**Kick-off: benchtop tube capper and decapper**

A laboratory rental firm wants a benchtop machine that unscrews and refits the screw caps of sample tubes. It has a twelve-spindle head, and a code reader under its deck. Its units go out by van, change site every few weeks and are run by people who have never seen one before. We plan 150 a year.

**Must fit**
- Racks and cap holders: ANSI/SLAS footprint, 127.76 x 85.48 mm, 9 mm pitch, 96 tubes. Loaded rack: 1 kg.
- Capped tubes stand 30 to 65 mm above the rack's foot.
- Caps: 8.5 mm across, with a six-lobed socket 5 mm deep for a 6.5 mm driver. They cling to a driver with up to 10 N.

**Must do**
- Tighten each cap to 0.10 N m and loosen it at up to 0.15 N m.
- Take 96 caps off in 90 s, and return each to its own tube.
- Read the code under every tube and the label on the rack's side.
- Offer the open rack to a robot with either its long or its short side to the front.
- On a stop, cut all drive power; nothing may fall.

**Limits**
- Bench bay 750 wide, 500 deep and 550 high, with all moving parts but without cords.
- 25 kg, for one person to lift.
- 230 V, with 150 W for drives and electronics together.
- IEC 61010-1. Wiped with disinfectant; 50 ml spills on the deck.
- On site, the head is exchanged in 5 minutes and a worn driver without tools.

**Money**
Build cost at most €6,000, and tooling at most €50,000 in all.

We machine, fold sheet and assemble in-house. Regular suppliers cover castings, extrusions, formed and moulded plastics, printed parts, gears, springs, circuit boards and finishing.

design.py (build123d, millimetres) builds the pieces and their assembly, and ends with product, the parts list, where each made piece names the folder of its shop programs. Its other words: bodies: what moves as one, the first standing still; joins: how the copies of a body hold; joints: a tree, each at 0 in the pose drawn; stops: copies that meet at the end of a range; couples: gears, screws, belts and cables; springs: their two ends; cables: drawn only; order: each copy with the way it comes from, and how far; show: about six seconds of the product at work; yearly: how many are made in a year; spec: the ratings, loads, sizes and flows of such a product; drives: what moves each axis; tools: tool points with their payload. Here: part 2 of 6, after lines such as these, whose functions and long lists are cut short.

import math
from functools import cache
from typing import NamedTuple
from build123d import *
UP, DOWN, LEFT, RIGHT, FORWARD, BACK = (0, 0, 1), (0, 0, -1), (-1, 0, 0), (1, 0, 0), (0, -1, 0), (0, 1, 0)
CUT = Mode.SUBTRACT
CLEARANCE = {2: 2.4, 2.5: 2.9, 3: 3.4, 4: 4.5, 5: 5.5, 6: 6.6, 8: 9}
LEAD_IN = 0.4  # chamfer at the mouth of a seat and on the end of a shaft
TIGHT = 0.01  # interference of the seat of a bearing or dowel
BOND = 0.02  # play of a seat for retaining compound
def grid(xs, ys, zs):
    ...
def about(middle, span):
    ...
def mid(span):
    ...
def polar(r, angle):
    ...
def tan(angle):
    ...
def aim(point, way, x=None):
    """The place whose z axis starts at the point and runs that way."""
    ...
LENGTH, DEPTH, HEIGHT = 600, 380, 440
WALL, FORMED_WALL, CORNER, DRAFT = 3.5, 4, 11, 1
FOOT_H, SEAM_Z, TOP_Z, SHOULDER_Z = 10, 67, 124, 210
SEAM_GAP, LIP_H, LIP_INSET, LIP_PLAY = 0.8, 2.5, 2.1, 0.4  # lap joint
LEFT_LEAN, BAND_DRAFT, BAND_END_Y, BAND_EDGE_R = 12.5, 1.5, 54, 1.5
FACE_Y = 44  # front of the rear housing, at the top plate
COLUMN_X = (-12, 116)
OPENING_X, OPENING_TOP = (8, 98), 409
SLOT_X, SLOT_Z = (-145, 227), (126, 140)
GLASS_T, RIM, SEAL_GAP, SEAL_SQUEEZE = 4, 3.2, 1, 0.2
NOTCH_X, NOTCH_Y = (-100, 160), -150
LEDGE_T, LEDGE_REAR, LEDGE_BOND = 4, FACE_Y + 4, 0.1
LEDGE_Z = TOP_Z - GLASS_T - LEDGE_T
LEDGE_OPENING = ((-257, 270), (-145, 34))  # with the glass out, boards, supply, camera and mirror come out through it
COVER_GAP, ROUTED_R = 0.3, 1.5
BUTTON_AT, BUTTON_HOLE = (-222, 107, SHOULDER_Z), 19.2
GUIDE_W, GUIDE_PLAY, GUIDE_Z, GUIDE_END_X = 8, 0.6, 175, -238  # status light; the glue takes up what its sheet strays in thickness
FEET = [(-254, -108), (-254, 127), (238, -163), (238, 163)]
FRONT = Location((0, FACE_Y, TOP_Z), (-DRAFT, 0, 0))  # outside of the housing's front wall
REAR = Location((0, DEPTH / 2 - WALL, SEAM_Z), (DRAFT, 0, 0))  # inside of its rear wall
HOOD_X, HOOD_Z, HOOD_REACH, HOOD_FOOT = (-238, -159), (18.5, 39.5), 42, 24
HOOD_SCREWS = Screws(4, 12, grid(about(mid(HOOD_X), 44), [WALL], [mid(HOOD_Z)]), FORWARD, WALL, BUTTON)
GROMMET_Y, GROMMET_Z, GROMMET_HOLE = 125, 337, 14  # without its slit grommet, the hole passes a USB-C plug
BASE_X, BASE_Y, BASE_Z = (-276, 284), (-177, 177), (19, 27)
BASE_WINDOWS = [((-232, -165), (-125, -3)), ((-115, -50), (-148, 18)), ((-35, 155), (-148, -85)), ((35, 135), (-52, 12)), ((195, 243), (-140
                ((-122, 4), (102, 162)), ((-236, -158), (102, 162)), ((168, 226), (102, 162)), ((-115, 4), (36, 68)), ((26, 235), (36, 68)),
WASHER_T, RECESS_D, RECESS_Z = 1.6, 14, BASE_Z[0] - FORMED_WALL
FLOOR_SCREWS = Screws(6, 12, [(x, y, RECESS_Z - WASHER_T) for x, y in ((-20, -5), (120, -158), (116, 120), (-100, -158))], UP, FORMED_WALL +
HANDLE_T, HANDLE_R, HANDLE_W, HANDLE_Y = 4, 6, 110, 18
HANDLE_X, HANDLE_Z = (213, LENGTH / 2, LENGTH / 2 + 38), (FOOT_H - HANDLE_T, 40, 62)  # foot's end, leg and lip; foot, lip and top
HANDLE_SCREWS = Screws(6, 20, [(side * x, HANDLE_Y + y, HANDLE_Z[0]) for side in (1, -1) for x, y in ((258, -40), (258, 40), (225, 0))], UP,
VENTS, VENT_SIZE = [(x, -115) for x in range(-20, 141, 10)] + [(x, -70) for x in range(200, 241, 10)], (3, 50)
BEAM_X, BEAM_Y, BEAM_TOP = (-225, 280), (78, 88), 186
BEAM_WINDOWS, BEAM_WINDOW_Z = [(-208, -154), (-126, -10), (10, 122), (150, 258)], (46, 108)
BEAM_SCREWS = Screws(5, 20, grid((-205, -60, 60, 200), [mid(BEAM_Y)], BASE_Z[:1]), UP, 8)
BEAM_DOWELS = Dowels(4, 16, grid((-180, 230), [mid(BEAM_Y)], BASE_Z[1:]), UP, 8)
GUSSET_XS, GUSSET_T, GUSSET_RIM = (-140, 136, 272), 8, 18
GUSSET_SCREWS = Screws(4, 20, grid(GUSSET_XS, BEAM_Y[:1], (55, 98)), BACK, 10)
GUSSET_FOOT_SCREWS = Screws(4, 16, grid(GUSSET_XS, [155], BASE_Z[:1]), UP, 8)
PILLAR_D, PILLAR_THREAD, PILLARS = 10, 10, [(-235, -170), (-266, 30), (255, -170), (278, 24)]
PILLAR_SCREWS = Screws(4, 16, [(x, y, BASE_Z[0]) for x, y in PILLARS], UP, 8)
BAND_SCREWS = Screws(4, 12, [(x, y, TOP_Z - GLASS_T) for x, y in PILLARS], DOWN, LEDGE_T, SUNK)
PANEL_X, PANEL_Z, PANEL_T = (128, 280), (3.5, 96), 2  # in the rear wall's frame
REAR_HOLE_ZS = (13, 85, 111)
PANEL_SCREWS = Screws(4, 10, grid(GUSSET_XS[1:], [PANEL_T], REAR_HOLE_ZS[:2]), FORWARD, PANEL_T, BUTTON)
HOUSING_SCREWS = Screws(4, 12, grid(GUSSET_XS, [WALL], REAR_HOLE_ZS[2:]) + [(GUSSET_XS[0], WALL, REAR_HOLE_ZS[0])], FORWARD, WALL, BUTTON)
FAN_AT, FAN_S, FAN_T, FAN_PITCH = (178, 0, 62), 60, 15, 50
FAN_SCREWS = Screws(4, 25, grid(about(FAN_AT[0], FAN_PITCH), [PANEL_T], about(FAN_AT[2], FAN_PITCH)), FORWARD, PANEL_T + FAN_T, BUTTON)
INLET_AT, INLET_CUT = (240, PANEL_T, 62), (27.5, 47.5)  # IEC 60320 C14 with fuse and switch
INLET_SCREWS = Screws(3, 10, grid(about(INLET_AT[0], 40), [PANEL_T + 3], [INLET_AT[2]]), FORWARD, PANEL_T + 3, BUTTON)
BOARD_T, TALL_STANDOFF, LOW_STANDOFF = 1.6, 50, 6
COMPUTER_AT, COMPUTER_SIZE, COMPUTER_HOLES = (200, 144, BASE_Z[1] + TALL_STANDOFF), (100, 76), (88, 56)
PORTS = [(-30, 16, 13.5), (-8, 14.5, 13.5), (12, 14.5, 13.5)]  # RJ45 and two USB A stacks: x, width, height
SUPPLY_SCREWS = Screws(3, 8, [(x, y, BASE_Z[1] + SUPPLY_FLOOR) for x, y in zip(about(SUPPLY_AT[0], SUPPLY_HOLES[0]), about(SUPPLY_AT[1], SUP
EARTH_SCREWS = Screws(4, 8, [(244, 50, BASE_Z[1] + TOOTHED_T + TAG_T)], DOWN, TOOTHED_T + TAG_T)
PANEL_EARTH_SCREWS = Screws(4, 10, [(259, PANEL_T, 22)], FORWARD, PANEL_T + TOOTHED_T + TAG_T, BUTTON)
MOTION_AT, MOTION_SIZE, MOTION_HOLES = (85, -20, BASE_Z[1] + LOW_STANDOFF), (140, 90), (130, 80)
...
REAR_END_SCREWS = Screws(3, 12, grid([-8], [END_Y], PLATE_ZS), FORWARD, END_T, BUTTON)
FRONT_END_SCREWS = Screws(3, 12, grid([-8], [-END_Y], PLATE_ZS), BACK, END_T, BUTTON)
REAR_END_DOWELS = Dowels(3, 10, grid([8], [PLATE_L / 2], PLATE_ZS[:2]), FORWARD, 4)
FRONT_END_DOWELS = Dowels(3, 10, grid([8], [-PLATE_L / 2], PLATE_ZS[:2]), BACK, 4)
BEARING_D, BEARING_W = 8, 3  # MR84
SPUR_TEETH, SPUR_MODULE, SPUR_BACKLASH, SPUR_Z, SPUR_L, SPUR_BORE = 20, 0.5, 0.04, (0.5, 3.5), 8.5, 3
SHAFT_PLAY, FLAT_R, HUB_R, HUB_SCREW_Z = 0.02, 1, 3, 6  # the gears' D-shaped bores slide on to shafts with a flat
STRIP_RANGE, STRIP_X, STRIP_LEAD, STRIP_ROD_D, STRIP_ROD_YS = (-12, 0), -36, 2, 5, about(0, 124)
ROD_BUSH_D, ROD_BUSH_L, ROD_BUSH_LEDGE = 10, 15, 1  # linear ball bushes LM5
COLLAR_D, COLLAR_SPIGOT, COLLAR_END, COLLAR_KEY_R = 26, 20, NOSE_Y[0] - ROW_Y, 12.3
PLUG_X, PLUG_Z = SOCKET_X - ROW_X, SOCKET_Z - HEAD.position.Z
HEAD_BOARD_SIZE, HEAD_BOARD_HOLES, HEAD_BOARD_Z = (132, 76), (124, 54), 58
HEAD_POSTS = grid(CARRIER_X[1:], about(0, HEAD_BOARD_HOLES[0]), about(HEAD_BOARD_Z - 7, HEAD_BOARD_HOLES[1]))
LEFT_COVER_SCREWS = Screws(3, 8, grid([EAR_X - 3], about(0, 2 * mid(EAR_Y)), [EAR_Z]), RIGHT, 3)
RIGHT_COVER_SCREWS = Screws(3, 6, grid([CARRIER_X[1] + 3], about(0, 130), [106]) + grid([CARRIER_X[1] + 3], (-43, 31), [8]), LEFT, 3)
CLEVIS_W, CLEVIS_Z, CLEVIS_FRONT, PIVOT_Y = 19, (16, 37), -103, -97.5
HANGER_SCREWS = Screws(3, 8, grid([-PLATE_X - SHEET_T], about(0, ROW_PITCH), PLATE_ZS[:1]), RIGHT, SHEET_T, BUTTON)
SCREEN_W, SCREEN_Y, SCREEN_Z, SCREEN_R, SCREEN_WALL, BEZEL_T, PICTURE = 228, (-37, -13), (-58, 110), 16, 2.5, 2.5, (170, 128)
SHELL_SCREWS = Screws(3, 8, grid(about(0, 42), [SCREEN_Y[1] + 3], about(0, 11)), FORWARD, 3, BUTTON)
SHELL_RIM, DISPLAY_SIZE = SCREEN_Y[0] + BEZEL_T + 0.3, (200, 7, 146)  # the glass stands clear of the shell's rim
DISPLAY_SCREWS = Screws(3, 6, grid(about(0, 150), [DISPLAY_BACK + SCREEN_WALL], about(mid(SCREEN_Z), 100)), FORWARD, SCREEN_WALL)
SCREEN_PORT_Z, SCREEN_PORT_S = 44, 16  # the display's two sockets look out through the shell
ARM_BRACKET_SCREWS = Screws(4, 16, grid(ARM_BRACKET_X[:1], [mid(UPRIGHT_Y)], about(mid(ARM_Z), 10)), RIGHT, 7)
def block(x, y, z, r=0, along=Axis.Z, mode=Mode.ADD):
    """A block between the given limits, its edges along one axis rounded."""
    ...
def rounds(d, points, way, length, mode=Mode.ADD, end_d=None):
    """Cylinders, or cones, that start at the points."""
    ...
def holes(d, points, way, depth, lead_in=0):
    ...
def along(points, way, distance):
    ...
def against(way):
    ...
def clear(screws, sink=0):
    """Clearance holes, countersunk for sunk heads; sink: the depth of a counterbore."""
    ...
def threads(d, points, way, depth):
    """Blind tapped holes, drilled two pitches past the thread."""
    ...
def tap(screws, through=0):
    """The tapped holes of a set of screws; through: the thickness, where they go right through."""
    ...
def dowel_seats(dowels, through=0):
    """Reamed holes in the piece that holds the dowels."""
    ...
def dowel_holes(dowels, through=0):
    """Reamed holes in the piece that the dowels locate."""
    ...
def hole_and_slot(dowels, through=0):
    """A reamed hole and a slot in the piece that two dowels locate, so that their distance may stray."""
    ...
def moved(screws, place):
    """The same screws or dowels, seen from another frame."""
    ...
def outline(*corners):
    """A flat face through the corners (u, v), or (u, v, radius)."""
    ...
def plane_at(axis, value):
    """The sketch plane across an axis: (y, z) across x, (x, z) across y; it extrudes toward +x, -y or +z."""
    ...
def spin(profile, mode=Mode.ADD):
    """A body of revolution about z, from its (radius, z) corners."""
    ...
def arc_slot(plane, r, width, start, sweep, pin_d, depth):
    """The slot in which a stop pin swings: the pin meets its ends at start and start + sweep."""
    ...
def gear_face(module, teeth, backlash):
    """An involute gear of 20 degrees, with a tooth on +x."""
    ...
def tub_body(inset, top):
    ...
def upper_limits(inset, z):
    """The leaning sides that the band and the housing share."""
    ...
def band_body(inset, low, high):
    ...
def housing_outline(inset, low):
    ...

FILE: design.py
@cache
def housing_body(inset, low):
    body = Solid.extrude(plane_at("y", DEPTH) * housing_outline(inset, low), (0, -DEPTH, 0))
    body = body.split(Plane(FRONT * Pos(0, inset, 0) * Rot(-90, 0, 0))).split(Plane(REAR * Pos(0, WALL - inset, 0) * Rot(90, 0, 0))).solid()
    ends = [body.faces().sort_by(Axis.Y)[k] for k in (0, -1)]
    return body.fillet(CORNER - inset, [e for f in ends for e in f.edges() if e.center().Z > low + 1])


def lip_outline(play=0):
    """The tub's lip, and with play its rebate in the covers that stand on it."""
    x, y, r = about(0, LENGTH - 2 * (LIP_INSET - play)), about(0, DEPTH - 2 * (LIP_INSET - play)), CORNER - LIP_INSET + play
    return outline((x[0], y[0], r), (x[1], y[0], r), (x[1], y[1], r), (x[0], y[1], r))


def rebate():
    extrude(plane_at("z", SEAM_Z) * lip_outline(LIP_PLAY), LIP_H, dir=UP, mode=CUT)


def glass_outline(inset):
    (left, right), (front, _) = upper_limits(inset, TOP_Z)
    rear, play = FACE_Y + RIM - inset, inset - RIM
    notch, r = (NOTCH_X[0] - play, NOTCH_X[1] + play), CORNER - inset
    return outline((left, front, r), (notch[0], front, 6 - play), (notch[0], NOTCH_Y + play, 8 + play), (notch[1], NOTCH_Y + play, 8 + play), (notch[1], front, 6 - play),
                   (right, front, r), (right, rear, 3 - play), (left, rear, 3 - play))


def glass_recess():
    extrude(plane_at("z", TOP_Z - GLASS_T) * glass_outline(RIM), GLASS_T, dir=UP, mode=CUT)


def tub_skin(inset, top):
    # Dimples in its floor reach the base plate, and hide the heads of the floor screws
    r, rise = RECESS_D / 2 + inset * tan(22.5), RECESS_Z - FOOT_H
    return tub_body(inset, top) - [Solid.make_cone(r + rise, r, rise, Plane((x, y, FOOT_H + inset))) for x, y, _ in FLOOR_SCREWS.seats]


def make_tub():
    with BuildPart() as tub:
        add(tub_skin(0, SEAM_Z - SEAM_GAP))
        extrude(plane_at("z", SEAM_Z - SEAM_GAP) * lip_outline(), SEAM_GAP + LIP_H, dir=UP)
        add(tub_skin(FORMED_WALL, SEAM_Z + 2 * LIP_H), mode=CUT)
        holes(CLEARANCE[6], [(x, y, FOOT_H) for x, y in FEET], UP, FORMED_WALL)
        clear(FLOOR_SCREWS)
        clear(HANDLE_SCREWS)
        holes(SPOUT_D + 3, [(*SPOUT_AT, FOOT_H)], UP, FORMED_WALL)
        with BuildSketch(plane_at("z", FOOT_H)):  # air inlet
            with Locations(*VENTS):
                SlotOverall(VENT_SIZE[1], VENT_SIZE[0], rotation=90)
        extrude(amount=FORMED_WALL, mode=CUT)
    return tub.part


def make_front_band():
    with BuildPart() as band:
        add(band_body(0, SEAM_Z, TOP_Z))
        fillet(band.edges().group_by(Axis.Z)[-1], BAND_EDGE_R)
        add(band_body(FORMED_WALL, SEAM_Z - 1, TOP_Z + 1), mode=CUT)
        split(bisect_by=plane_at("y", BAND_END_Y - COVER_GAP))
        rebate()
        glass_recess()
    return band.part


def make_glass_ledge():
    """Bonded into the band, it stands on the pillars. The glass lies in its recess, and its rear edge is the sill of the deck's slot."""
    inset, end = FORMED_WALL + LEDGE_BOND, BAND_END_Y - COVER_GAP
    (left, right), (front, _) = upper_limits(inset, TOP_Z)
    with BuildPart() as ledge:
        with BuildSketch(plane_at("z", LEDGE_Z)):
            add(outline((left, front, CORNER - inset), (right, front, CORNER - inset), (right, end), (right - 9, end), (right - 9, LEDGE_REAR, 2), (left + 9, LEDGE_REAR, 2), (left + 9, end), (left, end)))
        extrude(amount=TOP_Z - LEDGE_Z)
        block((SLOT_X[0] + 0.5, SLOT_X[1] - 0.5), (FACE_Y, LEDGE_REAR), (TOP_Z, SLOT_Z[0]))
        glass_recess()
        block(*LEDGE_OPENING, (LEDGE_Z, TOP_Z), 6, mode=CUT)
        block(about(ROLLER_AT[0], ROLLER_D), (ROLLER_AT[1] - ROLLER_W - 1.5, ROLLER_AT[1] + 1), (LEDGE_Z, TOP_Z), 2, mode=CUT)
        block(about(ROLLER_AT[0], ROLLER_D + 4), (-DEPTH, POST_Y[1] + 1), (LEDGE_Z, TOP_Z - GLASS_T - 0.5), 4, mode=CUT)  # room for the roller's post and axle
        clear(BAND_SCREWS)
    return ledge.part


def front_opening():
    """The column's opening and the deck's slot, as (x, z)."""
    return outline((SLOT_X[0], TOP_Z - 9), (SLOT_X[1], TOP_Z - 9), (SLOT_X[1], SLOT_Z[1], ROUTED_R), (OPENING_X[1], SLOT_Z[1]), (OPENING_X[1], OPENING_TOP, ROUTED_R),
                   (OPENING_X[0], OPENING_TOP, ROUTED_R), (OPENING_X[0], SLOT_Z[1]), (SLOT_X[0], SLOT_Z[1], ROUTED_R))


def panel_opening():
    x, z = (PANEL_X[0] - 1, PANEL_X[1] + 1), (SEAM_Z - 9, SEAM_Z + PANEL_Z[1] + 1)
    return outline((x[0], z[0]), (x[1], z[0]), (x[1], z[1], 3), (x[0], z[1], 3))


def guide_window():
    """The status light's window in the left shoulder, in plan."""
    y, end = about(BUTTON_AT[1], GUIDE_W + GUIDE_PLAY), GUIDE_END_X + 1.2
    return outline((-LENGTH / 2, y[0]), (end, y[0], ROUTED_R), (end, y[1], ROUTED_R), (-LENGTH / 2, y[1]))


GROMMET = Location((COLUMN_X[0] + (GROMMET_Z - SHOULDER_Z) * tan(DRAFT), GROMMET_Y, GROMMET_Z), (0, DRAFT - 90, 0))


def make_rear_housing():
    with BuildPart() as housing:
        add(housing_body(0, SEAM_Z))
        add(housing_body(WALL, SEAM_Z - 1), mode=CUT)
        rebate()
        block(about(0, 2 * LENGTH), (0, BAND_END_Y + COVER_GAP), (0, TOP_Z + SEAM_GAP), mode=CUT)
        extrude(plane_at("y", BAND_END_Y) * front_opening(), 14, dir=FORWARD, mode=CUT)
        extrude(plane_at("y", DEPTH / 2 + 1) * panel_opening(), 10, dir=FORWARD, mode=CUT)
        extrude(plane_at("z", GUIDE_Z) * guide_window(), SHOULDER_Z - GUIDE_Z, dir=UP, mode=CUT)
        holes(BUTTON_HOLE, [BUTTON_AT], DOWN, WALL)
        holes(KEY_HOLE, [KEY_HOLE_AT], DOWN, WALL)
        with Locations(GROMMET):
            Cylinder(GROMMET_HOLE / 2, 3 * WALL, mode=CUT)
        clear(moved(HOUSING_SCREWS, REAR))
        clear(moved(HOOD_SCREWS, FRONT))
    return housing.part


def make_light_guide():
    """A curved strip, bonded in flush with the shoulder and lit from the side."""
    with BuildPart() as guide:
        with BuildSketch(plane_at("y", GUIDE_W / 2)):
            add(housing_outline(0, SEAM_Z))
            add(outline((-LENGTH, GUIDE_Z), (GUIDE_END_X - 0.1, GUIDE_Z), (GUIDE_END_X - 0.1, HEIGHT), (-LENGTH, HEIGHT)), mode=Mode.INTERSECT)
            add(housing_outline(WALL + 8, SEAM_Z), mode=CUT)
        extrude(amount=GUIDE_W)
    return guide.part


def make_mirror_hood():
    with BuildPart() as hood:
        with BuildSketch(plane_at("x", HOOD_X[0])):
            add(outline((0, HOOD_Z[0]), (0, HOOD_Z[1]), (-HOOD_REACH, HOOD_Z[1]), (-HOOD_REACH, HOOD_Z[1] - 1), (-HOOD_FOOT, HOOD_Z[0])))
        extrude(amount=HOOD_X[1] - HOOD_X[0])
        tap(HOOD_SCREWS)
    return hood.part


def head_limits(inset, x):
    """Front, rear, bottom and top of the head's covers, which lean in from their seam."""
    lean = inset + abs(x - SEAT_X) * tan(DRAFT)
    return COVER_Y[0] + lean, COVER_Y[1] - lean, COVER_Z[0] + lean, COVER_Z[1] - lean


@cache
def head_body(inset, side):
    """The left (-1) or right (1) half of the head, solid."""
    seam, end = SEAT_X + side * HEAD_SEAM / 2, COVER_X[side > 0] - side * inset
    (front, rear, low, high), (end_front, end_rear, end_low, end_high) = head_limits(inset, seam), head_limits(inset, end)
    if side > 0:
        plan = [(end, end_front), (end, end_rear)]
    else:
        crease, drop = head_limits(inset, FACET_X), FACET_DROP - inset * FACET_DROP / (FACET_X - COVER_X[0])
        plan = [(FACET_X, crease[0], 40), (end, crease[0] + drop, 18 - inset), (end, crease[1] - drop, 18 - inset), (FACET_X, crease[1], 40)]
    body = Solid.extrude(outline((seam, front), *plan, (seam, rear)), (0, 0, COVER_Z[1] + 1))
    body = body.split(Plane((seam, 0, low), z_dir=(-side * tan(DRAFT), 0, 1))).split(Plane((seam, 0, high), z_dir=(-side * tan(DRAFT), 0, -1)))
    if side > 0:
        body = body.split(Plane((COVER_X[1], 0, COVER_Z[1] - COVER_BEVEL[1]), z_dir=(-COVER_BEVEL[1], 0, -COVER_BEVEL[0])).offset(inset))
    edges = [e for e in body.edges() if abs(e.center().X - seam) > 1 and (side > 0 or abs(e.center().Z - mid(COVER_Z)) > 9)]
    return body.solid().fillet(COVER_R - inset, edges)


def skirt_body(inset, side):
    """The apron under the seam."""
    seam, end, low = SEAT_X + side * HEAD_SEAM / 2, (TAB_X, SKIRT_X)[side > 0] - side * inset, (TAB_Z, SKIRT_Z)[side > 0] + inset
    rows = []
    for x, lean in ((seam, 0), (end, abs(end - seam) * tan(DRAFT if side > 0 else SHUT_OFF))):
        front, rear = (y + way * 0.3 for y, way in zip(head_limits(inset, x), (1, -1)))
        flare = 2 * (x == end and side > 0)
        rows.append(Wire.make_polygon([(x - flare, front, low + lean), (x - flare, rear, low + lean), (x + flare, rear, COVER_Z[0] + 12), (x + flare, front, COVER_Z[0] + 12)]))
    body = Solid.make_loft(rows, ruled=True)
    return body.fillet(4 - inset, [e for e in body.edges() if abs(e.center().X - seam) > 1 and e.center().Z < COVER_Z[0] + 11]) if side > 0 else body


def right_half(inset):
    """The right half with its apron, solid."""
    body = (head_body(inset, 1) + skirt_body(inset, 1)).solid()
    root = body.edges().filter_by(Axis.Y).sort_by_distance((SKIRT_X, 0, COVER_Z[0]))[0]
    return body.fillet(ROOT_R + inset, [root])


def wells(screws, reach):
    """The recesses in which a cover's screws sit."""
    return [Solid.make_cone(4.1, 4.1 + reach * tan(0.6), reach, Plane(p, z_dir=against(screws.way))) for p in screws.seats]


def cover_bosses(screws, reach, within, root_r=0):
    for p in along(screws.seats, screws.way, screws.grip):
        add(Solid.make_cone(6.2, 6.2 + reach * tan(0.6), reach, Plane(p, z_dir=against(screws.way))) & within)
        if root_r:
            fillet([e for e in edges(Select.NEW) if abs((e.center() - p).dot(Vector(screws.way))) > root_r], root_r)
    add(wells(screws, reach), mode=CUT)
    clear(screws)


def seam_notch(axis, at, depth, end, across):
    """A notch in a cover's wall that widens toward the seam."""
    splay = abs(end - SEAT_X) * tan(SHUT_OFF)
    shape = outline((end, across[0]), (SEAT_X, across[0] - splay), (SEAT_X, across[1] + splay), (end, across[1]))
    return Solid.extrude(plane_at(axis, at) * shape, plane_at(axis, at).z_dir * depth)


def spindle_window():
    """It widens toward the left cover's two tabs, and runs on between them to the seam."""
    (front, rear), seam = (head_limits(COVER_WALL, x)[:2] for x in (TAB_X, SEAT_X))
    splay = (TAB_X - SPINDLE_WINDOW_X) * tan(SHUT_OFF)
    shape = outline((SPINDLE_WINDOW_X, front + splay), (TAB_X, front), (SEAT_X, seam[0]), (SEAT_X, seam[1]), (TAB_X, rear), (SPINDLE_WINDOW_X, rear - splay))
    return Solid.extrude(plane_at("z", TAB_Z - 1) * shape, (0, 0, COVER_Z[0] + 14 - TAB_Z))


def cover_notches(side):
    clevis = seam_notch("y", -END_Y, 30, SEAT_X + side * (CLEVIS_W / 2 + 0.5), about(mid(CLEVIS_Z), CLEVIS_Z[1] - CLEVIS_Z[0] + 1))
    if side > 0:
        return [clevis, seam_notch("y", COVER_Y[1] + 10, 20, SEAT_X + COLLAR_D / 2 + 1, about(SEAT_Z, COLLAR_D + 2))]
    return [clevis, spindle_window(), seam_notch("y", COVER_Y[1] + 10, 20, PLUG_X - 8, (SEAT_Z - COLLAR_D / 2 - 1, PLUG_Z + 20))]  # the last for plug, dowel and collar


def make_left_head_cover():
    with BuildPart() as cover:
        add([head_body(0, -1), skirt_body(0, -1)])
        add(head_body(COVER_WALL, -1), mode=CUT)
        cover_bosses(LEFT_COVER_SCREWS, 30, head_body(COVER_WALL / 2, -1), BOSS_ROOT_R)
        add(cover_notches(-1), mode=CUT)
    return cover.part


def make_right_head_cover():
    with BuildPart() as cover:
        add(right_half(0))
        add(right_half(COVER_WALL), mode=CUT)
        cover_bosses(RIGHT_COVER_SCREWS, 40, head_body(COVER_WALL / 2, 1), BOSS_ROOT_R)
        add(cover_notches(1), mode=CUT)
    return cover.part


def screen_outline(inset):
    x, z, r = about(0, SCREEN_W - 2 * inset), (SCREEN_Z[0] + inset, SCREEN_Z[1] - inset), SCREEN_R - inset
    return outline((x[0], z[0], r), (x[1], z[0], r), (x[1], z[1], r), (x[0], z[1], r))


def screen_body(inset):
    front, rear = SHELL_RIM, SCREEN_Y[1] - inset
    body = Solid.extrude_taper(-(plane_at("y", front) * screen_outline(inset)), (0, rear - front, 0), 2 * DRAFT)
    return body.fillet(10 - inset, body.faces().sort_by(Axis.Y)[-1].edges())


def make_screen_shell():
    inserts, sill = along(SHELL_SCREWS.seats, FORWARD, SHELL_SCREWS.grip), mid(SCREEN_Z) - DISPLAY_SIZE[2] / 2 + 0.1
    with BuildPart() as shell:
        add(screen_body(0))
        add(screen_body(SCREEN_WALL), mode=CUT)
        rounds(8.2, inserts, FORWARD, 7, end_d=7.9)
        for _, y, z in inserts[:2]:  # ribs
            with BuildSketch(plane_at("y", y - 1)):
                with Locations((0, z)):
                    Rectangle(SCREEN_W - 30, 1.7)
            extrude(amount=5, taper=DRAFT)
        holes(4, inserts, FORWARD, 7)
        cover_bosses(DISPLAY_SCREWS, 20, screen_body(SCREEN_WALL / 2))
        for x in about(0, 120):  # the display stands on two ribs
            rib = plane_at("y", SCREEN_Y[1]) * outline((x - 0.9, SCREEN_Z[0]), (x + 0.9, SCREEN_Z[0]), (x + 0.9, sill), (x - 0.9, sill))
            add(Solid.extrude_taper(rib, (0, SHELL_RIM + 1 - SCREEN_Y[1], 0), 0.6) & screen_body(SCREEN_WALL / 2))
        block(about(0, SCREEN_PORT_S + 1), (SCREEN_Y[1] - SCREEN_WALL, SCREEN_Y[1]), about(SCREEN_PORT_Z, SCREEN_PORT_S + 1), 2.5, Axis.Y, CUT)
    return shell.part


# ---------------------------------------------------------------- frame
def make_base_plate():
    thick = BASE_Z[1] - BASE_Z[0]
    with BuildPart() as plate:
        block(BASE_X, BASE_Y, BASE_Z, 10)
        for x, y in BASE_WINDOWS:
            block(x, y, BASE_Z, 8, mode=CUT)
        for screws in (BEAM_SCREWS, GUSSET_FOOT_SCREWS, PILLAR_SCREWS, POST_SCREWS, UPRIGHT_SCREWS):
            clear(screws)
        for screws in (FLOOR_SCREWS, HANDLE_SCREWS, SUPPLY_SCREWS, EARTH_SCREWS, BASE_CLAMP_SCREWS, MIRROR_SCREWS, STAND_SCREWS):
            tap(screws, thick)
        holes(6, [(x, y, BASE_Z[0]) for x, y in FEET], UP, thick)
        holes(SPOUT_D + 0.5, [(*SPOUT_AT, BASE_Z[0])], UP, thick)
        holes(3, [*TALL_POSTS, *LOW_POSTS, *TRAY_POSTS], DOWN, thick)
        hole_and_slot(BEAM_DOWELS, thick)
        hole_and_slot(UPRIGHT_DOWELS, thick)
    return plate.part


def make_beam():
    thick, motor = BEAM_Y[1] - BEAM_Y[0], about(0, NEMA17["side"] + 6)
    with BuildPart() as beam:
        block(BEAM_X, BEAM_Y, (BASE_Z[1], BEAM_TOP))
        for x in BEAM_WINDOWS:
            block(x, BEAM_Y, BEAM_WINDOW_Z, 10, Axis.Y, CUT)
        block([PULLEY_XS[0] + v for v in motor], (BEAM_Y[0] + MOTOR_WEB, BEAM_Y[1]), [PULLEY_Z + v for v in motor], 7, Axis.Y, CUT)
        holes(NEMA17["pilot"] + 0.1, [(PULLEY_XS[0], BEAM_Y[0], PULLEY_Z)], BACK, thick)
        with BuildSketch(plane_at("y", BEAM_Y[1])):  # the idler slides here to tighten the belt
            with Locations((PULLEY_XS[1] - 1.5, PULLEY_Z)):
                SlotCenterToCenter(7, CLEARANCE[5])
        extrude(amount=thick, mode=CUT)
        clear(DECK_MOTOR_SCREWS)
        clear(GUSSET_SCREWS)
        tap(RAIL_SCREWS, thick)
        tap(SENSOR_SCREWS._replace(seats=SENSOR_SCREWS.seats[:2]), thick)
        holes(6, DECK_BUFFERS, BACK, thick)
        holes(MAINS_D + 1.5, [(MAINS_X, BEAM_Y[0], MAINS_Z[0])], BACK, thick)
        tap(BEAM_SCREWS)
        tap(FOOT_SCREWS)
        dowel_seats(BEAM_DOWELS)
        dowel_seats(FOOT_DOWELS)
    return beam.part


def make_gusset():
    """Braces the beam; its rear edge leans with the housing's wall, which is screwed to it."""
    rear = lambda z: REAR.position.Y - (z - SEAM_Z) * tan(DRAFT)
    mine = lambda screws: screws._replace(seats=[(0, y, z) for x, y, z in screws.seats if abs(x - GUSSET_XS[0]) < 1])
    knee, heel, front = SEAM_Z + 5, BASE_Y[1] - 5, BEAM_Y[1]
    with BuildPart() as gusset:
        with BuildSketch(plane_at("x", -GUSSET_T / 2)):
            add(outline((front, BASE_Z[1]), (heel, BASE_Z[1]), (heel, knee - 14, 8), (rear(knee), knee), (rear(BEAM_TOP), BEAM_TOP), (front + 60, BEAM_TOP, 10), (front, 112)))
            add(outline((front + GUSSET_RIM, 44, 6), (heel - 14, 44, 6), (heel - 6, 90, 6), (heel - 6, 168, 6), (front + 66, 168, 6), (front + GUSSET_RIM, 108, 6)), mode=CUT)
        extrude(amount=GUSSET_T)
        tap(mine(GUSSET_SCREWS))
        tap(mine(GUSSET_FOOT_SCREWS))
        tap(moved(GUSSET_CLAMP_SCREWS, Pos(-GUSSET_XS[2], 0, 0)), GUSSET_T)
        tap(moved(HOUSING_SCREWS._replace(seats=grid([0], [WALL], REAR_HOLE_ZS)), REAR))
    return gusset.part


def tapped_rod(d, length, thread, depth):
    with BuildPart() as rod:
        spin([(0, 0), (d / 2 - 0.3, 0), (d / 2, 0.3), (d / 2, length - 0.3), (d / 2 - 0.3, length), (0, length)])
        threads(thread, [(0, 0, 0)], UP, depth)
        threads(thread, [(0, 0, length)], DOWN, depth)
    return rod.part


def make_pillar():
    return tapped_rod(PILLAR_D, LEDGE_Z - BASE_Z[1], 4, PILLAR_THREAD)


def make_rear_panel():
    port_z = COMPUTER_AT[2] + BOARD_T - SEAM_Z
    with BuildPart() as panel:
        with BuildSketch(plane_at("y", PANEL_T)):
            with Locations((mid(PANEL_X), mid(PANEL_Z))):
                RectangleRounded(PANEL_X[1] - PANEL_X[0], PANEL_Z[1] - PANEL_Z[0], 2)
            with Locations(INLET_AT[::2]):
                RectangleRounded(*INLET_CUT, 1, mode=CUT)
            for x, w, h in PORTS:
                with Locations((COMPUTER_AT[0] + x, port_z + h / 2)):
                    RectangleRounded(w + 1.5, h + 1.5, 1, mode=CUT)
            for k in range(-4, 5):  # fan grille
                with Locations((FAN_AT[0] + 6 * k, FAN_AT[2])):
                    SlotOverall(round(2 * math.sqrt(27.5 ** 2 - (6 * k) ** 2)), 3.6, rotation=90, mode=CUT)
        extrude(amount=PANEL_T)
        clear(PANEL_SCREWS)
        clear(FAN_SCREWS)
        clear(INLET_SCREWS)
        clear(PANEL_EARTH_SCREWS)
    return panel.part


def bent_strip(foot, leg, angle, t, r):
    """Section of a bracket: the foot runs along +u from the corner's outside, and the leg rises from it by the bend's angle."""
    tip, inward = polar(leg, 180 - angle), polar(t, 90 - angle)
    return outline((foot, 0), (foot, t), (t * tan(angle / 2), t, r), (tip[0] + inward[0], tip[1] + inward[1]), tip, (0, 0, r + t))


def make_handle():
    """Its foot lies under the tub's floor, and the fingers reach up into its channel beside the tub."""
    (tail, leg, end), (low, lip, top), t, r = HANDLE_X, HANDLE_Z, HANDLE_T, HANDLE_R
    with BuildPart() as handle:
        with BuildSketch(plane_at("y", HANDLE_W / 2)):
            add(outline((tail, low), (leg + t, low, r + t), (leg + t, top - t, r), (end - t, top - t, r), (end - t, lip), (end, lip), (end, top, r + t), (leg, top, r + t), (leg, low + t, r), (tail, low + t)))
        extrude(amount=HANDLE_W)
        fillet(handle.edges().filter_by(Axis.Z).group_by(Axis.X)[0], 10)
        fillet(handle.edges().filter_by(Axis.X).group_by(Axis.X)[-1], 8)
        clear(moved(HANDLE_SCREWS, Pos(0, -HANDLE_Y, 0)))
    return handle.part


def make_mirror_bracket():
    with BuildPart() as bracket:
        with BuildSketch(plane_at("y", 0)):
            add(bent_strip(MIRROR_FOOT, MIRROR_LEG, MIRROR_ANGLE, SHEET_T, SHEET_R))
        extrude(amount=MIRROR_SIZE[1] / 2, both=True)
        clear(moved(MIRROR_SCREWS, Pos(*MIRROR_AT).inverse()))
    return bracket.part


STAND = Pos(CAMERA_AT[0], STAND_Y, BASE_Z[1])


def make_camera_stand():
    with BuildPart() as stand:
        with BuildSketch(plane_at("x", 0)):
            add(bent_strip(STAND_FOOT, STAND_H, 90, SHEET_T, SHEET_R))
        extrude(amount=STAND_W / 2, both=True)
        clear(moved(CAMERA_SCREWS, STAND.inverse()))
        clear(moved(STAND_SCREWS, STAND.inverse()))
    return stand.part

def make_cable_tray():
    with BuildPart() as tray:
        block(TRAY_X, TRAY_Y, (TRAY_TOP - SHEET_T, TRAY_TOP), 3)
        holes(6, [(x, y, TRAY_TOP) for x, y, _ in TONGUE_SCREWS.seats], DOWN, SHEET_T)  # for the driver
        clear(TRAY_SCREWS)
        clear(TRAY_CLIP_SCREWS)
    return tray.part


def board(size, mounts):
    with BuildPart() as laminate:
        block(about(0, size[0]), about(0, size[1]), (0, BOARD_T), 2)
        holes(3.2, [(x, y, 0) for x, y in mounts], UP, BOARD_T)
    return laminate.part


MOTION_MOUNTS = [(x, y) for x in about(0, MOTION_HOLES[0]) for y in about(0, MOTION_HOLES[1])]
LAMP_MOUNTS = [(x, 0) for x in about(0, LAMP_HOLES)]
HEAD_MOUNTS = [(y, z - HEAD_BOARD_Z) for _, y, z in HEAD_POSTS]


def make_motion_board():
    return board(MOTION_SIZE, MOTION_MOUNTS)


def make_lamp_board():
    return board(LAMP_SIZE, LAMP_MOUNTS)


def make_head_board():
    return board(HEAD_BOARD_SIZE, HEAD_MOUNTS)


def deck_board_outline(play, rear=DECK_BOARD_X[1]):
    x, y, tab, tip, r = (DECK_BOARD_X[0] - play, rear + play), about(0, DECK_BOARD_W + 2 * play), about(0, HALL_TAB[0] + 2 * play), HALL_TAB[1] - 8 * play, 2.5 + play
    return outline((x[0], y[0], r), (tab[0], y[0], 2), (tab[0], tip, r), (tab[1], tip, r), (tab[1], y[0], 2), (x[1], y[0], r), (x[1], y[1], r), (x[0], y[1], r))


def make_deck_board():
    with BuildPart() as laminate:
        extrude(deck_board_outline(0), BOARD_T, dir=UP)
        holes(3.2, [(x, y, 0) for x, y in DECK_MOUNTS], UP, BOARD_T)
    return laminate.part


# ---------------------------------------------------------------- deck drive
def make_deck_sled():
    with BuildPart() as sled:
        block(SLED_X, SLED_Y, (TONGUE_Z[1], SLED_TOP))
        clear(BLOCK_SCREWS, 3.5)
        clear(CLAMP_SCREWS, 3.5)
        tap(TONGUE_SCREWS)
        hole_and_slot(TONGUE_DOWELS)
    return sled.part


def make_deck_tongue():
    thick = TONGUE_Z[1] - TONGUE_Z[0]
    with BuildPart() as tongue:
        block(TONGUE_X, TONGUE_Y, TONGUE_Z, 3)
        for x in TONGUE_X:
            block(about(x, 2 * WAIST_DEEP), WAIST_Y, TONGUE_Z, WAIST_R, mode=CUT)
        block(*FLEX_SLOT, 2.5, mode=CUT)
        clear(TONGUE_SCREWS)
        tap(TONGUE_CLIP_SCREWS, thick)
        dowel_seats(TONGUE_DOWELS, thick)
        tap(moved(DECK_SCREWS, DECK), thick)
        dowel_seats(moved(DECK_DOWELS, DECK), thick)
    return tongue.part


def make_belt_clamp():
    """Its grooves take the teeth of the belt's lower run, which lies on the tongue."""
    with BuildPart() as clamp:
        block(CLAMP_X, (SLED_Y[1], TONGUE_Y[1]), CLAMP_Z)
        for k in range((CLAMP_X[1] - CLAMP_X[0]) // BELT_PITCH):
            block(about(CLAMP_X[0] + BELT_PITCH * (k + 0.5), 2.8), (SLED_Y[1], TONGUE_Y[1]), (CLAMP_Z[0], CLAMP_Z[0] + 1.3), mode=CUT)
        tap(CLAMP_SCREWS)
    return clamp.part


def make_roller_post():
    with BuildPart() as post:
        block(POST_X, POST_Y, (BASE_Z[1], ROLLER_AT[2] + 5))
        holes(5, [ROLLER_AT], BACK, POST_Y[1] - POST_Y[0])
        tap(POST_SCREWS)
    return post.part


def ring_profile(bore, d, z, edge=LEAD_IN):
    """A ring's section with all four edges broken."""
    a, b = bore / 2, d / 2
    return [(a + edge, z[0]), (b - edge, z[0]), (b, z[0] + edge), (b, z[1] - edge), (b - edge, z[1]), (a + edge, z[1]), (a, z[1] - edge), (a, z[0] + edge)]


def make_trough():
    """Bonded to the base plate and sealed round the roller's post, it drains what runs in at the roller through the tub's floor."""
    low, wall = BASE_Z[1], TROUGH_WALL
    floor, top = low + wall, low + TROUGH_H
    with BuildPart() as trough:
        block(TROUGH_X, TROUGH_Y, (low, top), 6)
        block((TROUGH_X[0] + wall, TROUGH_X[1] - wall), (TROUGH_Y[0] + wall, TROUGH_Y[1] - wall), (floor, top), 4, mode=CUT)
        block((POST_X[0] - 1, POST_X[1] + 1), (POST_Y[0] - 1, POST_Y[1] + 1), (low, floor), 1.5, mode=CUT)
        rounds(SPOUT_D, [(*SPOUT_AT, low)], DOWN, low - SPOUT_END)
        holes(SPOUT_BORE, [(*SPOUT_AT, floor)], DOWN, floor - SPOUT_END)
    return trough.part


def make_roller():
    with BuildPart() as roller:
        spin(ring_profile(ROLLER_BORE, ROLLER_D, (0, ROLLER_W)))
    return roller.part


# ---------------------------------------------------------------- lift
def make_upright():
    thick = UPRIGHT_Y[1] - UPRIGHT_Y[0]
    with BuildPart() as upright:
        block(UPRIGHT_X, UPRIGHT_Y, (BASE_Z[1], UPRIGHT_TOP))
        for z in ((48, 172), (272, 388)):
            block(about(LIFT_X, 54), UPRIGHT_Y, z, 10, Axis.Y, CUT)
        clear(FOOT_TIE_SCREWS)
        clear(THRUST_SCREWS)
        for screws in (SENSOR_SCREWS._replace(seats=SENSOR_SCREWS.seats[2:]), UPRIGHT_CLAMP_SCREWS, LANE_SCREWS):
            tap(screws, thick)
        for screws in (UPRIGHT_SCREWS, CROWN_SCREWS, ARM_BRACKET_SCREWS):
            tap(screws)
        dowel_seats(UPRIGHT_DOWELS)
    return upright.part


def make_lift_foot():
    thick = FOOT_Z[1] - FOOT_Z[0]
    with BuildPart() as foot:
        block(UPRIGHT_X, (BEAM_Y[0], UPRIGHT_Y[0]), FOOT_Z)
        holes(NEMA17["pilot"] + 0.1, [(LIFT_X, SCREW_Y, FOOT_Z[1])], DOWN, thick)
        holes(ROD_D, grid(ROD_XS, [ROD_Y], FOOT_Z[1:]), DOWN, ROD_SEAT, LEAD_IN)
        holes(GROMMET_HOLE, [(*CABLE_HOLE_AT, FOOT_Z[1])], DOWN, thick)
        for screws in (FOOT_SCREWS, LOW_ROD_SCREWS, LIFT_MOTOR_SCREWS, STOP_POST_SCREWS):
            clear(screws)
        tap(FOOT_TIE_SCREWS)
        hole_and_slot(FOOT_DOWELS, thick)
    return foot.part


def make_lift_crown():
    with BuildPart() as crown:
        block(about(LIFT_X, 74), (ROD_Y - 11, UPRIGHT_Y[1]), CROWN_Z, 5)
        holes(ROD_D, grid(ROD_XS, [ROD_Y], CROWN_Z[:1]), UP, ROD_SEAT, LEAD_IN)
        holes(16 - TIGHT, [(LIFT_X, SCREW_Y, CROWN_Z[0])], UP, 5, LEAD_IN)  # bearing 625
        holes(12, [(LIFT_X, SCREW_Y, CROWN_Z[0])], UP, CROWN_Z[1] - CROWN_Z[0])
        clear(TOP_ROD_SCREWS)
        clear(CROWN_SCREWS)
    return crown.part


def make_thrust_bracket():
    """Its two shelves hold the flanged bearings that locate the lead screw."""
    with BuildPart() as bracket:
        block(THRUST_X, THRUST_Y, THRUST_Z)
        block(THRUST_X, (THRUST_Y[0] - 10, THRUST_Y[1] - 12), (THRUST_Z[0] + SHELF_T, THRUST_Z[1] - SHELF_T), 6.5, Axis.X, CUT)
        holes(16 - TIGHT, [(LIFT_X, SCREW_Y, THRUST_Z[1])], DOWN, THRUST_Z[1] - THRUST_Z[0], LEAD_IN)
        tap(THRUST_SCREWS, 12)
    return bracket.part


def make_lift_carriage():
    with BuildPart() as carriage:
        block(CARRIAGE_X, CARRIAGE_Y, CARRIAGE_Z)
        holes(BUSH_D + BOND, grid(ROD_XS, [ROD_Y], CARRIAGE_Z[1:]), DOWN, CARRIAGE_Z[1] - CARRIAGE_Z[0], LEAD_IN)
        for screws in (NOSE_SCREWS, NUT_PLATE_SCREWS, SHIELD_SCREWS, SHIELD_CLAMP_SCREWS):
            tap(screws)
        dowel_seats(NOSE_DOWELS)
    return carriage.part


def make_nut_plate():
    with BuildPart() as plate:
        block(NUT_PLATE_X, NUT_PLATE_Y, NUT_PLATE_Z, 4)
        holes(NUT_PILOT, [(LIFT_X, SCREW_Y, NUT_PLATE_Z[0])], UP, NUT_PLATE_Z[1] - NUT_PLATE_Z[0], LEAD_IN)
        clear(NUT_PLATE_SCREWS, 4.5)
        clear(NUT_SCREWS)
    return plate.part


def make_head_mount():
    """Carries the head shaft, the clocking dowel and the socket out through the column's opening."""
    deep, way = NOSE_Y[1] - NOSE_Y[0], PLUG_BORE + 1
    with BuildPart() as mount:
        with BuildSketch(plane_at("y", NOSE_Y[1])):
            add(outline((NOSE_STEP[0], NOSE_Z[0], 3), (NOSE_X[1], NOSE_Z[0], 3), (NOSE_X[1], NOSE_Z[1], 3), (NOSE_X[0], NOSE_Z[1], 3), (NOSE_X[0], NOSE_STEP[1], 2), (*NOSE_STEP, 8.5)))
        extrude(amount=deep)
        with BuildSketch(plane_at("y", NOSE_Y[1])):  # cable way
            with Locations((mid((SOCKET_X, NOSE_X[1])), SOCKET_Z)):
                SlotCenterToCenter(NOSE_X[1] - SOCKET_X, way)
        extrude(amount=NOSE_Y[1] - GRIP_Y - 6, mode=CUT)
        holes(PLUG_BORE, [(SOCKET_X, NOSE_Y[0], SOCKET_Z)], BACK, deep)
        holes(4, [(NOSE_X[0], GRIP_Y, SOCKET_Z)], RIGHT, SOCKET_X - NOSE_X[0])
        holes(SHAFT_D, [(SHAFT_X, NOSE_Y[0], SHAFT_Z)], BACK, SHAFT_Y[1] - NOSE_Y[0], LEAD_IN)
        clear(SHAFT_SCREWS, deep - 42)
        clear(NOSE_SCREWS, deep - NOSE_SCREWS.grip)
        threads(SOCKET_SCREWS.d, SOCKET_POSTS, BACK, 7)
        tap(LANYARD_SCREWS)
        hole_and_slot(NOSE_DOWELS)
        dowel_seats(CLOCK_DOWELS)
        holes(SHAFT_KEYS.d - TIGHT, along(SHAFT_KEYS.seats, DOWN, SHAFT_KEYS.deep), UP, SHAFT_KEYS.deep + 1, 0.3)
    return mount.part


def make_shield():
    side, top = SHIELD_SIDE, SHIELD_Z[1]
    with BuildPart() as shield:
        with BuildSketch(plane_at("z", SHIELD_Z[0])):
            add(outline((side, SHIELD_Y[1]), (side - SHIELD_T, SHIELD_Y[1]), (side - SHIELD_T, SHIELD_Y[0] + SHIELD_T, SHIELD_R), (SHIELD_X, SHIELD_Y[0] + SHIELD_T),
                        (SHIELD_X, SHIELD_Y[0]), (side, SHIELD_Y[0], SHIELD_R + SHIELD_T)))
        extrude(amount=SHIELD_Z[1] - SHIELD_Z[0])
        block((side - SHIELD_T, side), (ROOF_Y[0] - ROOF_RELIEF, ROOF_Y[1] + ROOF_RELIEF), (top - ROOF_DROP, top), mode=CUT)
        with BuildSketch(plane_at("y", ROOF_Y[1])):
            add(outline((side, top - ROOF_DROP), (side, top, ROOF_R + SHIELD_T), (side - ROOF_W, top), (side - ROOF_W, top - SHIELD_T), (side - SHIELD_T, top - SHIELD_T, ROOF_R),
                        (side - SHIELD_T, top - ROOF_DROP)))
        extrude(amount=ROOF_Y[1] - ROOF_Y[0])
        holes(GROMMET_HOLE, [SHIELD_WAY_AT], LEFT, SHIELD_T)
        clear(SHIELD_SCREWS)
        clear(SHIELD_CLAMP_SCREWS)
    return shield.part


LANE = aim(LANE_AT, FORWARD, LEFT)


def make_cable_guide():
    """It keeps the loop of the head's cable off the carriage and the lead screw."""
    with BuildPart() as guide:
        with BuildSketch(plane_at("y", 0)):
            add(bent_strip(LANE_FOOT, LANE_LEG, 90, SHIELD_T, LANE_R))
        extrude(amount=LANE_H / 2, both=True)
        clear(moved(LANE_SCREWS, LANE.inverse()))
    return guide.part


POST_TOP = CARRIAGE_Z[0] + LIFT_RANGE[0] - PAD_SQUEEZE
STOP_POST_PROFILE = [(0, FOOT_Z[1]), (STOP_POST_D / 2 - LEAD_IN, FOOT_Z[1]), (STOP_POST_D / 2, FOOT_Z[1] + LEAD_IN), (STOP_POST_D / 2, POST_TOP), (0, POST_TOP)]
PAD_Z = POST_TOP + PAD_SQUEEZE - PAD_H


def make_stop_post():
    """The carriage meets the rubber pad in its top, and then its rim."""
    with BuildPart() as post:
        spin(STOP_POST_PROFILE)
        holes(PAD_ROOM, [(0, 0, POST_TOP)], DOWN, POST_TOP - PAD_Z)
        tap(moved(STOP_POST_SCREWS, Pos(-LIFT_X, -ROD_Y, 0)))
    return post.part


SHAFT_L, SHAFT_THREAD = SHAFT_Y[1] - SHAFT_Y[0], 16
SHAFT_PROFILE = [(0, 0), (SHAFT_D / 2 - LEAD_IN, 0), (SHAFT_D / 2, LEAD_IN), (SHAFT_D / 2, SHAFT_L - SHAFT_TIP[1] - 1), (SHAFT_D / 2 - 1, SHAFT_L - SHAFT_TIP[1]),
                 (SHAFT_TIP[0] / 2, SHAFT_L - SHAFT_TIP[1]), (SHAFT_TIP[0] / 2, SHAFT_L - 0.3), (SHAFT_TIP[0] / 2 - 0.3, SHAFT_L), (0, SHAFT_L)]


def keyway(floor, width, end):
    """A keyway in the -y side of a turned piece, open toward -z; floor: its distance from the axis."""
    with BuildSketch(plane_at("y", -floor)) as slot:
        SlotOverall(2 * end, width, rotation=90)
    extrude(slot.sketch, floor, dir=FORWARD, mode=CUT)


def make_head_shaft():
    with BuildPart() as shaft:
        spin(SHAFT_PROFILE)
        keyway(SHAFT_D / 2 - KEYWAY_DEEP, SHAFT_KEYS.d, KEYWAY_L)
        threads(SHAFT_SCREWS.d, [(0, 0, 0)], UP, SHAFT_THREAD)
        holes(PIN_D + 0.1, [(0, -SHAFT_D, SHAFT_Y[1] - PIN_Y)], BACK, 2 * SHAFT_D)
    return shaft.part


PIN_PROFILE = [(0, 0), (PIN_D / 2 - 1, 0), (PIN_D / 2, 1), (PIN_D / 2, PIN_L - 0.5), (PIN_D / 2 - 0.5, PIN_L), (0, PIN_L)]


def make_safety_pin():
    with BuildPart() as pin:
        spin(PIN_PROFILE)
        holes(2, [(0, -PIN_D, PIN_EYE)], BACK, 2 * PIN_D)
    return pin.part


# ---------------------------------------------------------------- deck
def make_deck():
    nest, notch = about(NEST_X, NEST[0]), (DECK_X[0] + 11, DECK_Y[1] - 40)
    motor_x, motor_y = (PINION_AT[0] - 7, PINION_AT[0] + 40), about(PINION_AT[1], 13)
    with BuildPart() as deck:
        with BuildSketch(plane_at("z", -DECK_T)):
            add(outline((DECK_X[0], DECK_Y[0], 4), (DECK_X[1], DECK_Y[0], 4), (DECK_X[1], DECK_Y[1], 4), (notch[0], DECK_Y[1], 4), (*notch, 4), (DECK_X[0], notch[1], 4)))
        extrude(amount=DECK_T)
        holes(TABLE_D + 1.5, [(0, 0, 0)], DOWN, TABLE_RECESS)
        holes(RING_D, [(0, 0, 0)], DOWN, DECK_T)
        holes(2 * GEAR_HUB_R + 1, [(0, 0, -DECK_T)], UP, DECK_T + RING_Z[0])
        block(nest, about(0, NEST[1]), (-NEST_DEEP, 0), mode=CUT)  # the cap holder's nest
        holes(8, grid(about(NEST_X, NEST[0] - 4), about(0, NEST[1] - 4), [0]), DOWN, NEST_DEEP)
        block((nest[0] - FINGER[0], nest[0] + 10), about(0, FINGER[1]), (-NEST_DEEP, 0), 5, mode=CUT)
        holes(12, grid((DECK_X[0] + 11, DECK_X[1] - 11), [DECK_Y[0] + 11], [0]), DOWN, 1)  # teach points
        block(motor_x, motor_y, (-DECK_T, -1.2), 2.5, mode=CUT)
        with Locations(LOCK):  # its walls aim the bolt
            block((GEAR_HUB_R - 1.5, LOCK_R[1] + 3), about(0, LOCK_S[0] + 0.1), (-DECK_T, BOLT_Z + LOCK_S[1] / 2 + 0.3), 2.5, mode=CUT)
        extrude(DECK_BOARD * deck_board_outline(0.5, DECK_Y[1] + 5), DECK_T, dir=DOWN, mode=CUT)
        clear(DECK_SCREWS)
        for screws in (TURN_MOTOR_SCREWS, LOCK_SCREWS, DECK_BOARD_SCREWS):
            tap(screws)
        hole_and_slot(DECK_DOWELS)
        holes(STOP_DOWELS.d - TIGHT, STOP_DOWELS.seats, UP, STOP_DOWELS.deep + 1)
    return deck.part


RING_R, RING_FLANGE_R = (RING_D + RING_PRESS) / 2, (TABLE_D + 1) / 2
RING_PROFILE = [(RING_BORE / 2, RING_Z[0]), (RING_R - LEAD_IN, RING_Z[0]), (RING_R, RING_Z[0] + LEAD_IN), (RING_R, -TABLE_RECESS), (RING_FLANGE_R, -TABLE_RECESS), (RING_FLANGE_R, RING_Z[1]), (RING_BORE / 2, RING_Z[1])]


def make_slide_ring():
    with BuildPart() as ring:
        spin(RING_PROFILE)
    return ring.part


SPIGOT_R = (RING_BORE - RING_PLAY) / 2
TABLE_PROFILE = [(0, GEAR_HUB_TOP), (SPIGOT_R - 0.3, GEAR_HUB_TOP), (SPIGOT_R, GEAR_HUB_TOP + 0.3), (SPIGOT_R, RING_Z[1]), (TABLE_D / 2, RING_Z[1]), (TABLE_D / 2, TABLE_TOP), (0, TABLE_TOP)]
GEAR_TIP = GEAR_MODULE * (GEAR_TEETH + 2) / 2
MAGNETS = [(*polar(MAGNET_R, angle), GEAR_HUB_TOP) for angle in (HALL_ANGLE, -HALL_ANGLE - QUARTER)]


def reading_window():
    block(about(0, WINDOW[0]), about(0, WINDOW[1]), (GEAR_Z[0], 0), 7, mode=CUT)
    block(about(0, LABEL_WINDOW[0]), (0, LABEL_WINDOW[1]), (GEAR_Z[0], 0), 7, mode=CUT)


def make_turntable():
    thick = TABLE_TOP - TABLE_PROFILE[0][1]
    with BuildPart() as table:
        spin(TABLE_PROFILE)
        reading_window()
        tap(GEAR_SCREWS, thick + 1)
        tap(LOCATOR_SCREWS, thick)
        dowel_seats(GEAR_DOWELS, thick)
    return table.part


def make_ring_gear():
    with BuildPart() as gear:
        extrude(plane_at("z", GEAR_Z[0]) * gear_face(GEAR_MODULE, GEAR_TEETH, GEAR_BACKLASH), GEAR_Z[1] - GEAR_Z[0], dir=UP)
        rounds(2 * GEAR_HUB_R, [(0, 0, GEAR_Z[1])], UP, GEAR_HUB_TOP - GEAR_Z[1])
        reading_window()
        arc_slot(plane_at("z", GEAR_Z[1]), STOP_R, 4.4, 180 - TURN_RANGE[1], TURN_RANGE[1] - TURN_RANGE[0], STOP_DOWELS.d, GEAR_HUB_TOP - GEAR_Z[1])
        with BuildSketch(plane_at("z", GEAR_Z[1])):  # notches for the bolt
            with PolarLocations(GEAR_HUB_R, 2, LOCK_ANGLE - QUARTER, QUARTER, endpoint=True):
                SlotOverall(2 * (GEAR_HUB_R - BOLT_TIP_R + 2), BOLT_D + 0.1)
        extrude(amount=GEAR_HUB_TOP - GEAR_Z[1], mode=CUT)
        holes(3.9, MAGNETS, DOWN, 2)
        clear(GEAR_SCREWS)
        holes(CLEARANCE[LOCATOR_SCREWS.d], [(x, y, GEAR_HUB_TOP) for x, y, _ in LOCATOR_SCREWS.seats], DOWN, GEAR_HUB_TOP - GEAR_Z[0])  # room for the tips of the locators' screws
        dowel_holes(GEAR_DOWELS, GEAR_HUB_TOP - GEAR_Z[0])
    return gear.part


def d_bore(length):
    """For a shaft of 3 with its flat toward +x."""
    flat = FLAT_R + SHAFT_PLAY
    extrude(Face(Wire.make_circle(SPUR_BORE / 2)) & outline((-2, -2), (flat, -2), (flat, 2), (-2, 2)), length, dir=UP, mode=CUT)


def make_turn_pinion():
    with BuildPart() as pinion:
        extrude(gear_face(GEAR_MODULE, PINION_TEETH, GEAR_BACKLASH), GEAR_Z[1] - GEAR_Z[0], dir=UP)
        d_bore(GEAR_Z[1] - GEAR_Z[0])
    return pinion.part


def rack_room():
    return outline(*[(ROOM_X[i], ROOM_Y[j], 1.6) for i, j in ((0, 0), (1, 0), (1, 1), (0, 1))])


def locator(side):
    """Two corner blocks and the low rail between them, which carries the rack and leaves a gripper room to take it."""
    top, inner, rail = TABLE_TOP + LOCATOR_H, LOCATOR_X - LOCATOR_LEG, LOCATOR_Y - LOCATOR_LEG - 3
    mine = lambda points: [p for p in points if p[0] * side > 0]
    with BuildPart() as bar:
        with BuildSketch(plane_at("z", TABLE_TOP)):
            add(outline(*[(side * u, v, r) for u, v, r in [(inner, -LOCATOR_Y, 1), (LOCATOR_X, -LOCATOR_Y, 12), (LOCATOR_X, LOCATOR_Y, 12), (inner, LOCATOR_Y, 1)]]))
            add(rack_room(), mode=CUT)
        extrude(amount=LOCATOR_H)
        extrude(plane_at("z", top - LOCATOR_BEVEL) * rack_room(), LOCATOR_BEVEL, taper=-45, mode=CUT)
        block(about(0, 200), about(0, 2 * rail), (RACK_Z, top), mode=CUT)
        with BuildSketch(plane_at("z", TABLE_TOP)):
            add(outline(*[(side * (WINDOW[0] / 2 + u), way * (rail - 4 + u)) for u, way in ((0, -1), (5, -1), (5, 1), (0, 1))]))
        extrude(amount=LOCATOR_RAIL)
        clear(LOCATOR_SCREWS._replace(seats=mine(LOCATOR_SCREWS.seats)))
        holes(PLUNGER_HOLE, mine(REAR_PLUNGERS), BACK, 10)
        if side > 0:
            holes(PLUNGER_HOLE, SIDE_PLUNGERS, RIGHT, 12)
    return bar.part


def make_left_locator():
    return locator(-1)


def make_right_locator():
    return locator(1)


# ---------------------------------------------------------------- head
def plate_end_holes(z):
    level = lambda joint: joint._replace(seats=[p for p in joint.seats if z[0] < p[2] < z[1]])
    for screws, dowels in ((REAR_END_SCREWS, REAR_END_DOWELS), (FRONT_END_SCREWS, FRONT_END_DOWELS)):
        tap(level(screws))
        if level(dowels).seats:
            dowel_seats(level(dowels))


def bearing_row(z, way):
    face = z[0] if way == UP else z[1]
    holes(BEARING_D + BOND, grid([0], ROW, [face]), way, BEARING_W, 0.2)  # webs of 1 bear no press: the rings are set in retaining compound
    holes(BEARING_D - 1, grid([0], ROW, [face]), way, z[1] - z[0])


def bush_seats(z, way):
    mouths = grid([0], STRIP_ROD_YS, [z[0] if way == UP else z[1]])
    holes(ROD_BUSH_D + BOND, mouths, way, z[1] - z[0] - ROD_BUSH_LEDGE, 0.3)
    holes(STRIP_ROD_D + 2, mouths, way, z[1] - z[0])


def winged_plate(z, right, left, wing, reach):
    """A bar along the row, with a wing to the left."""
    end = PLATE_L / 2
    with BuildSketch(plane_at("z", z[0])) as plan:
        add(outline((right, -end), (right, end), (left, end), (left, wing + 8, 7), (reach, wing, 4), (reach, -wing, 4), (left, -wing - 8, 7), (left, -end)))
    extrude(plan.sketch, z[1] - z[0])


def make_lower_plate():
    with BuildPart() as plate:
        block(about(0, 2 * PLATE_X), about(0, PLATE_L), LOWER_Z)
        bearing_row(LOWER_Z, UP)
        bush_seats(LOWER_Z, UP)
        plate_end_holes(LOWER_Z)
        tap(HANGER_SCREWS)
    return plate.part
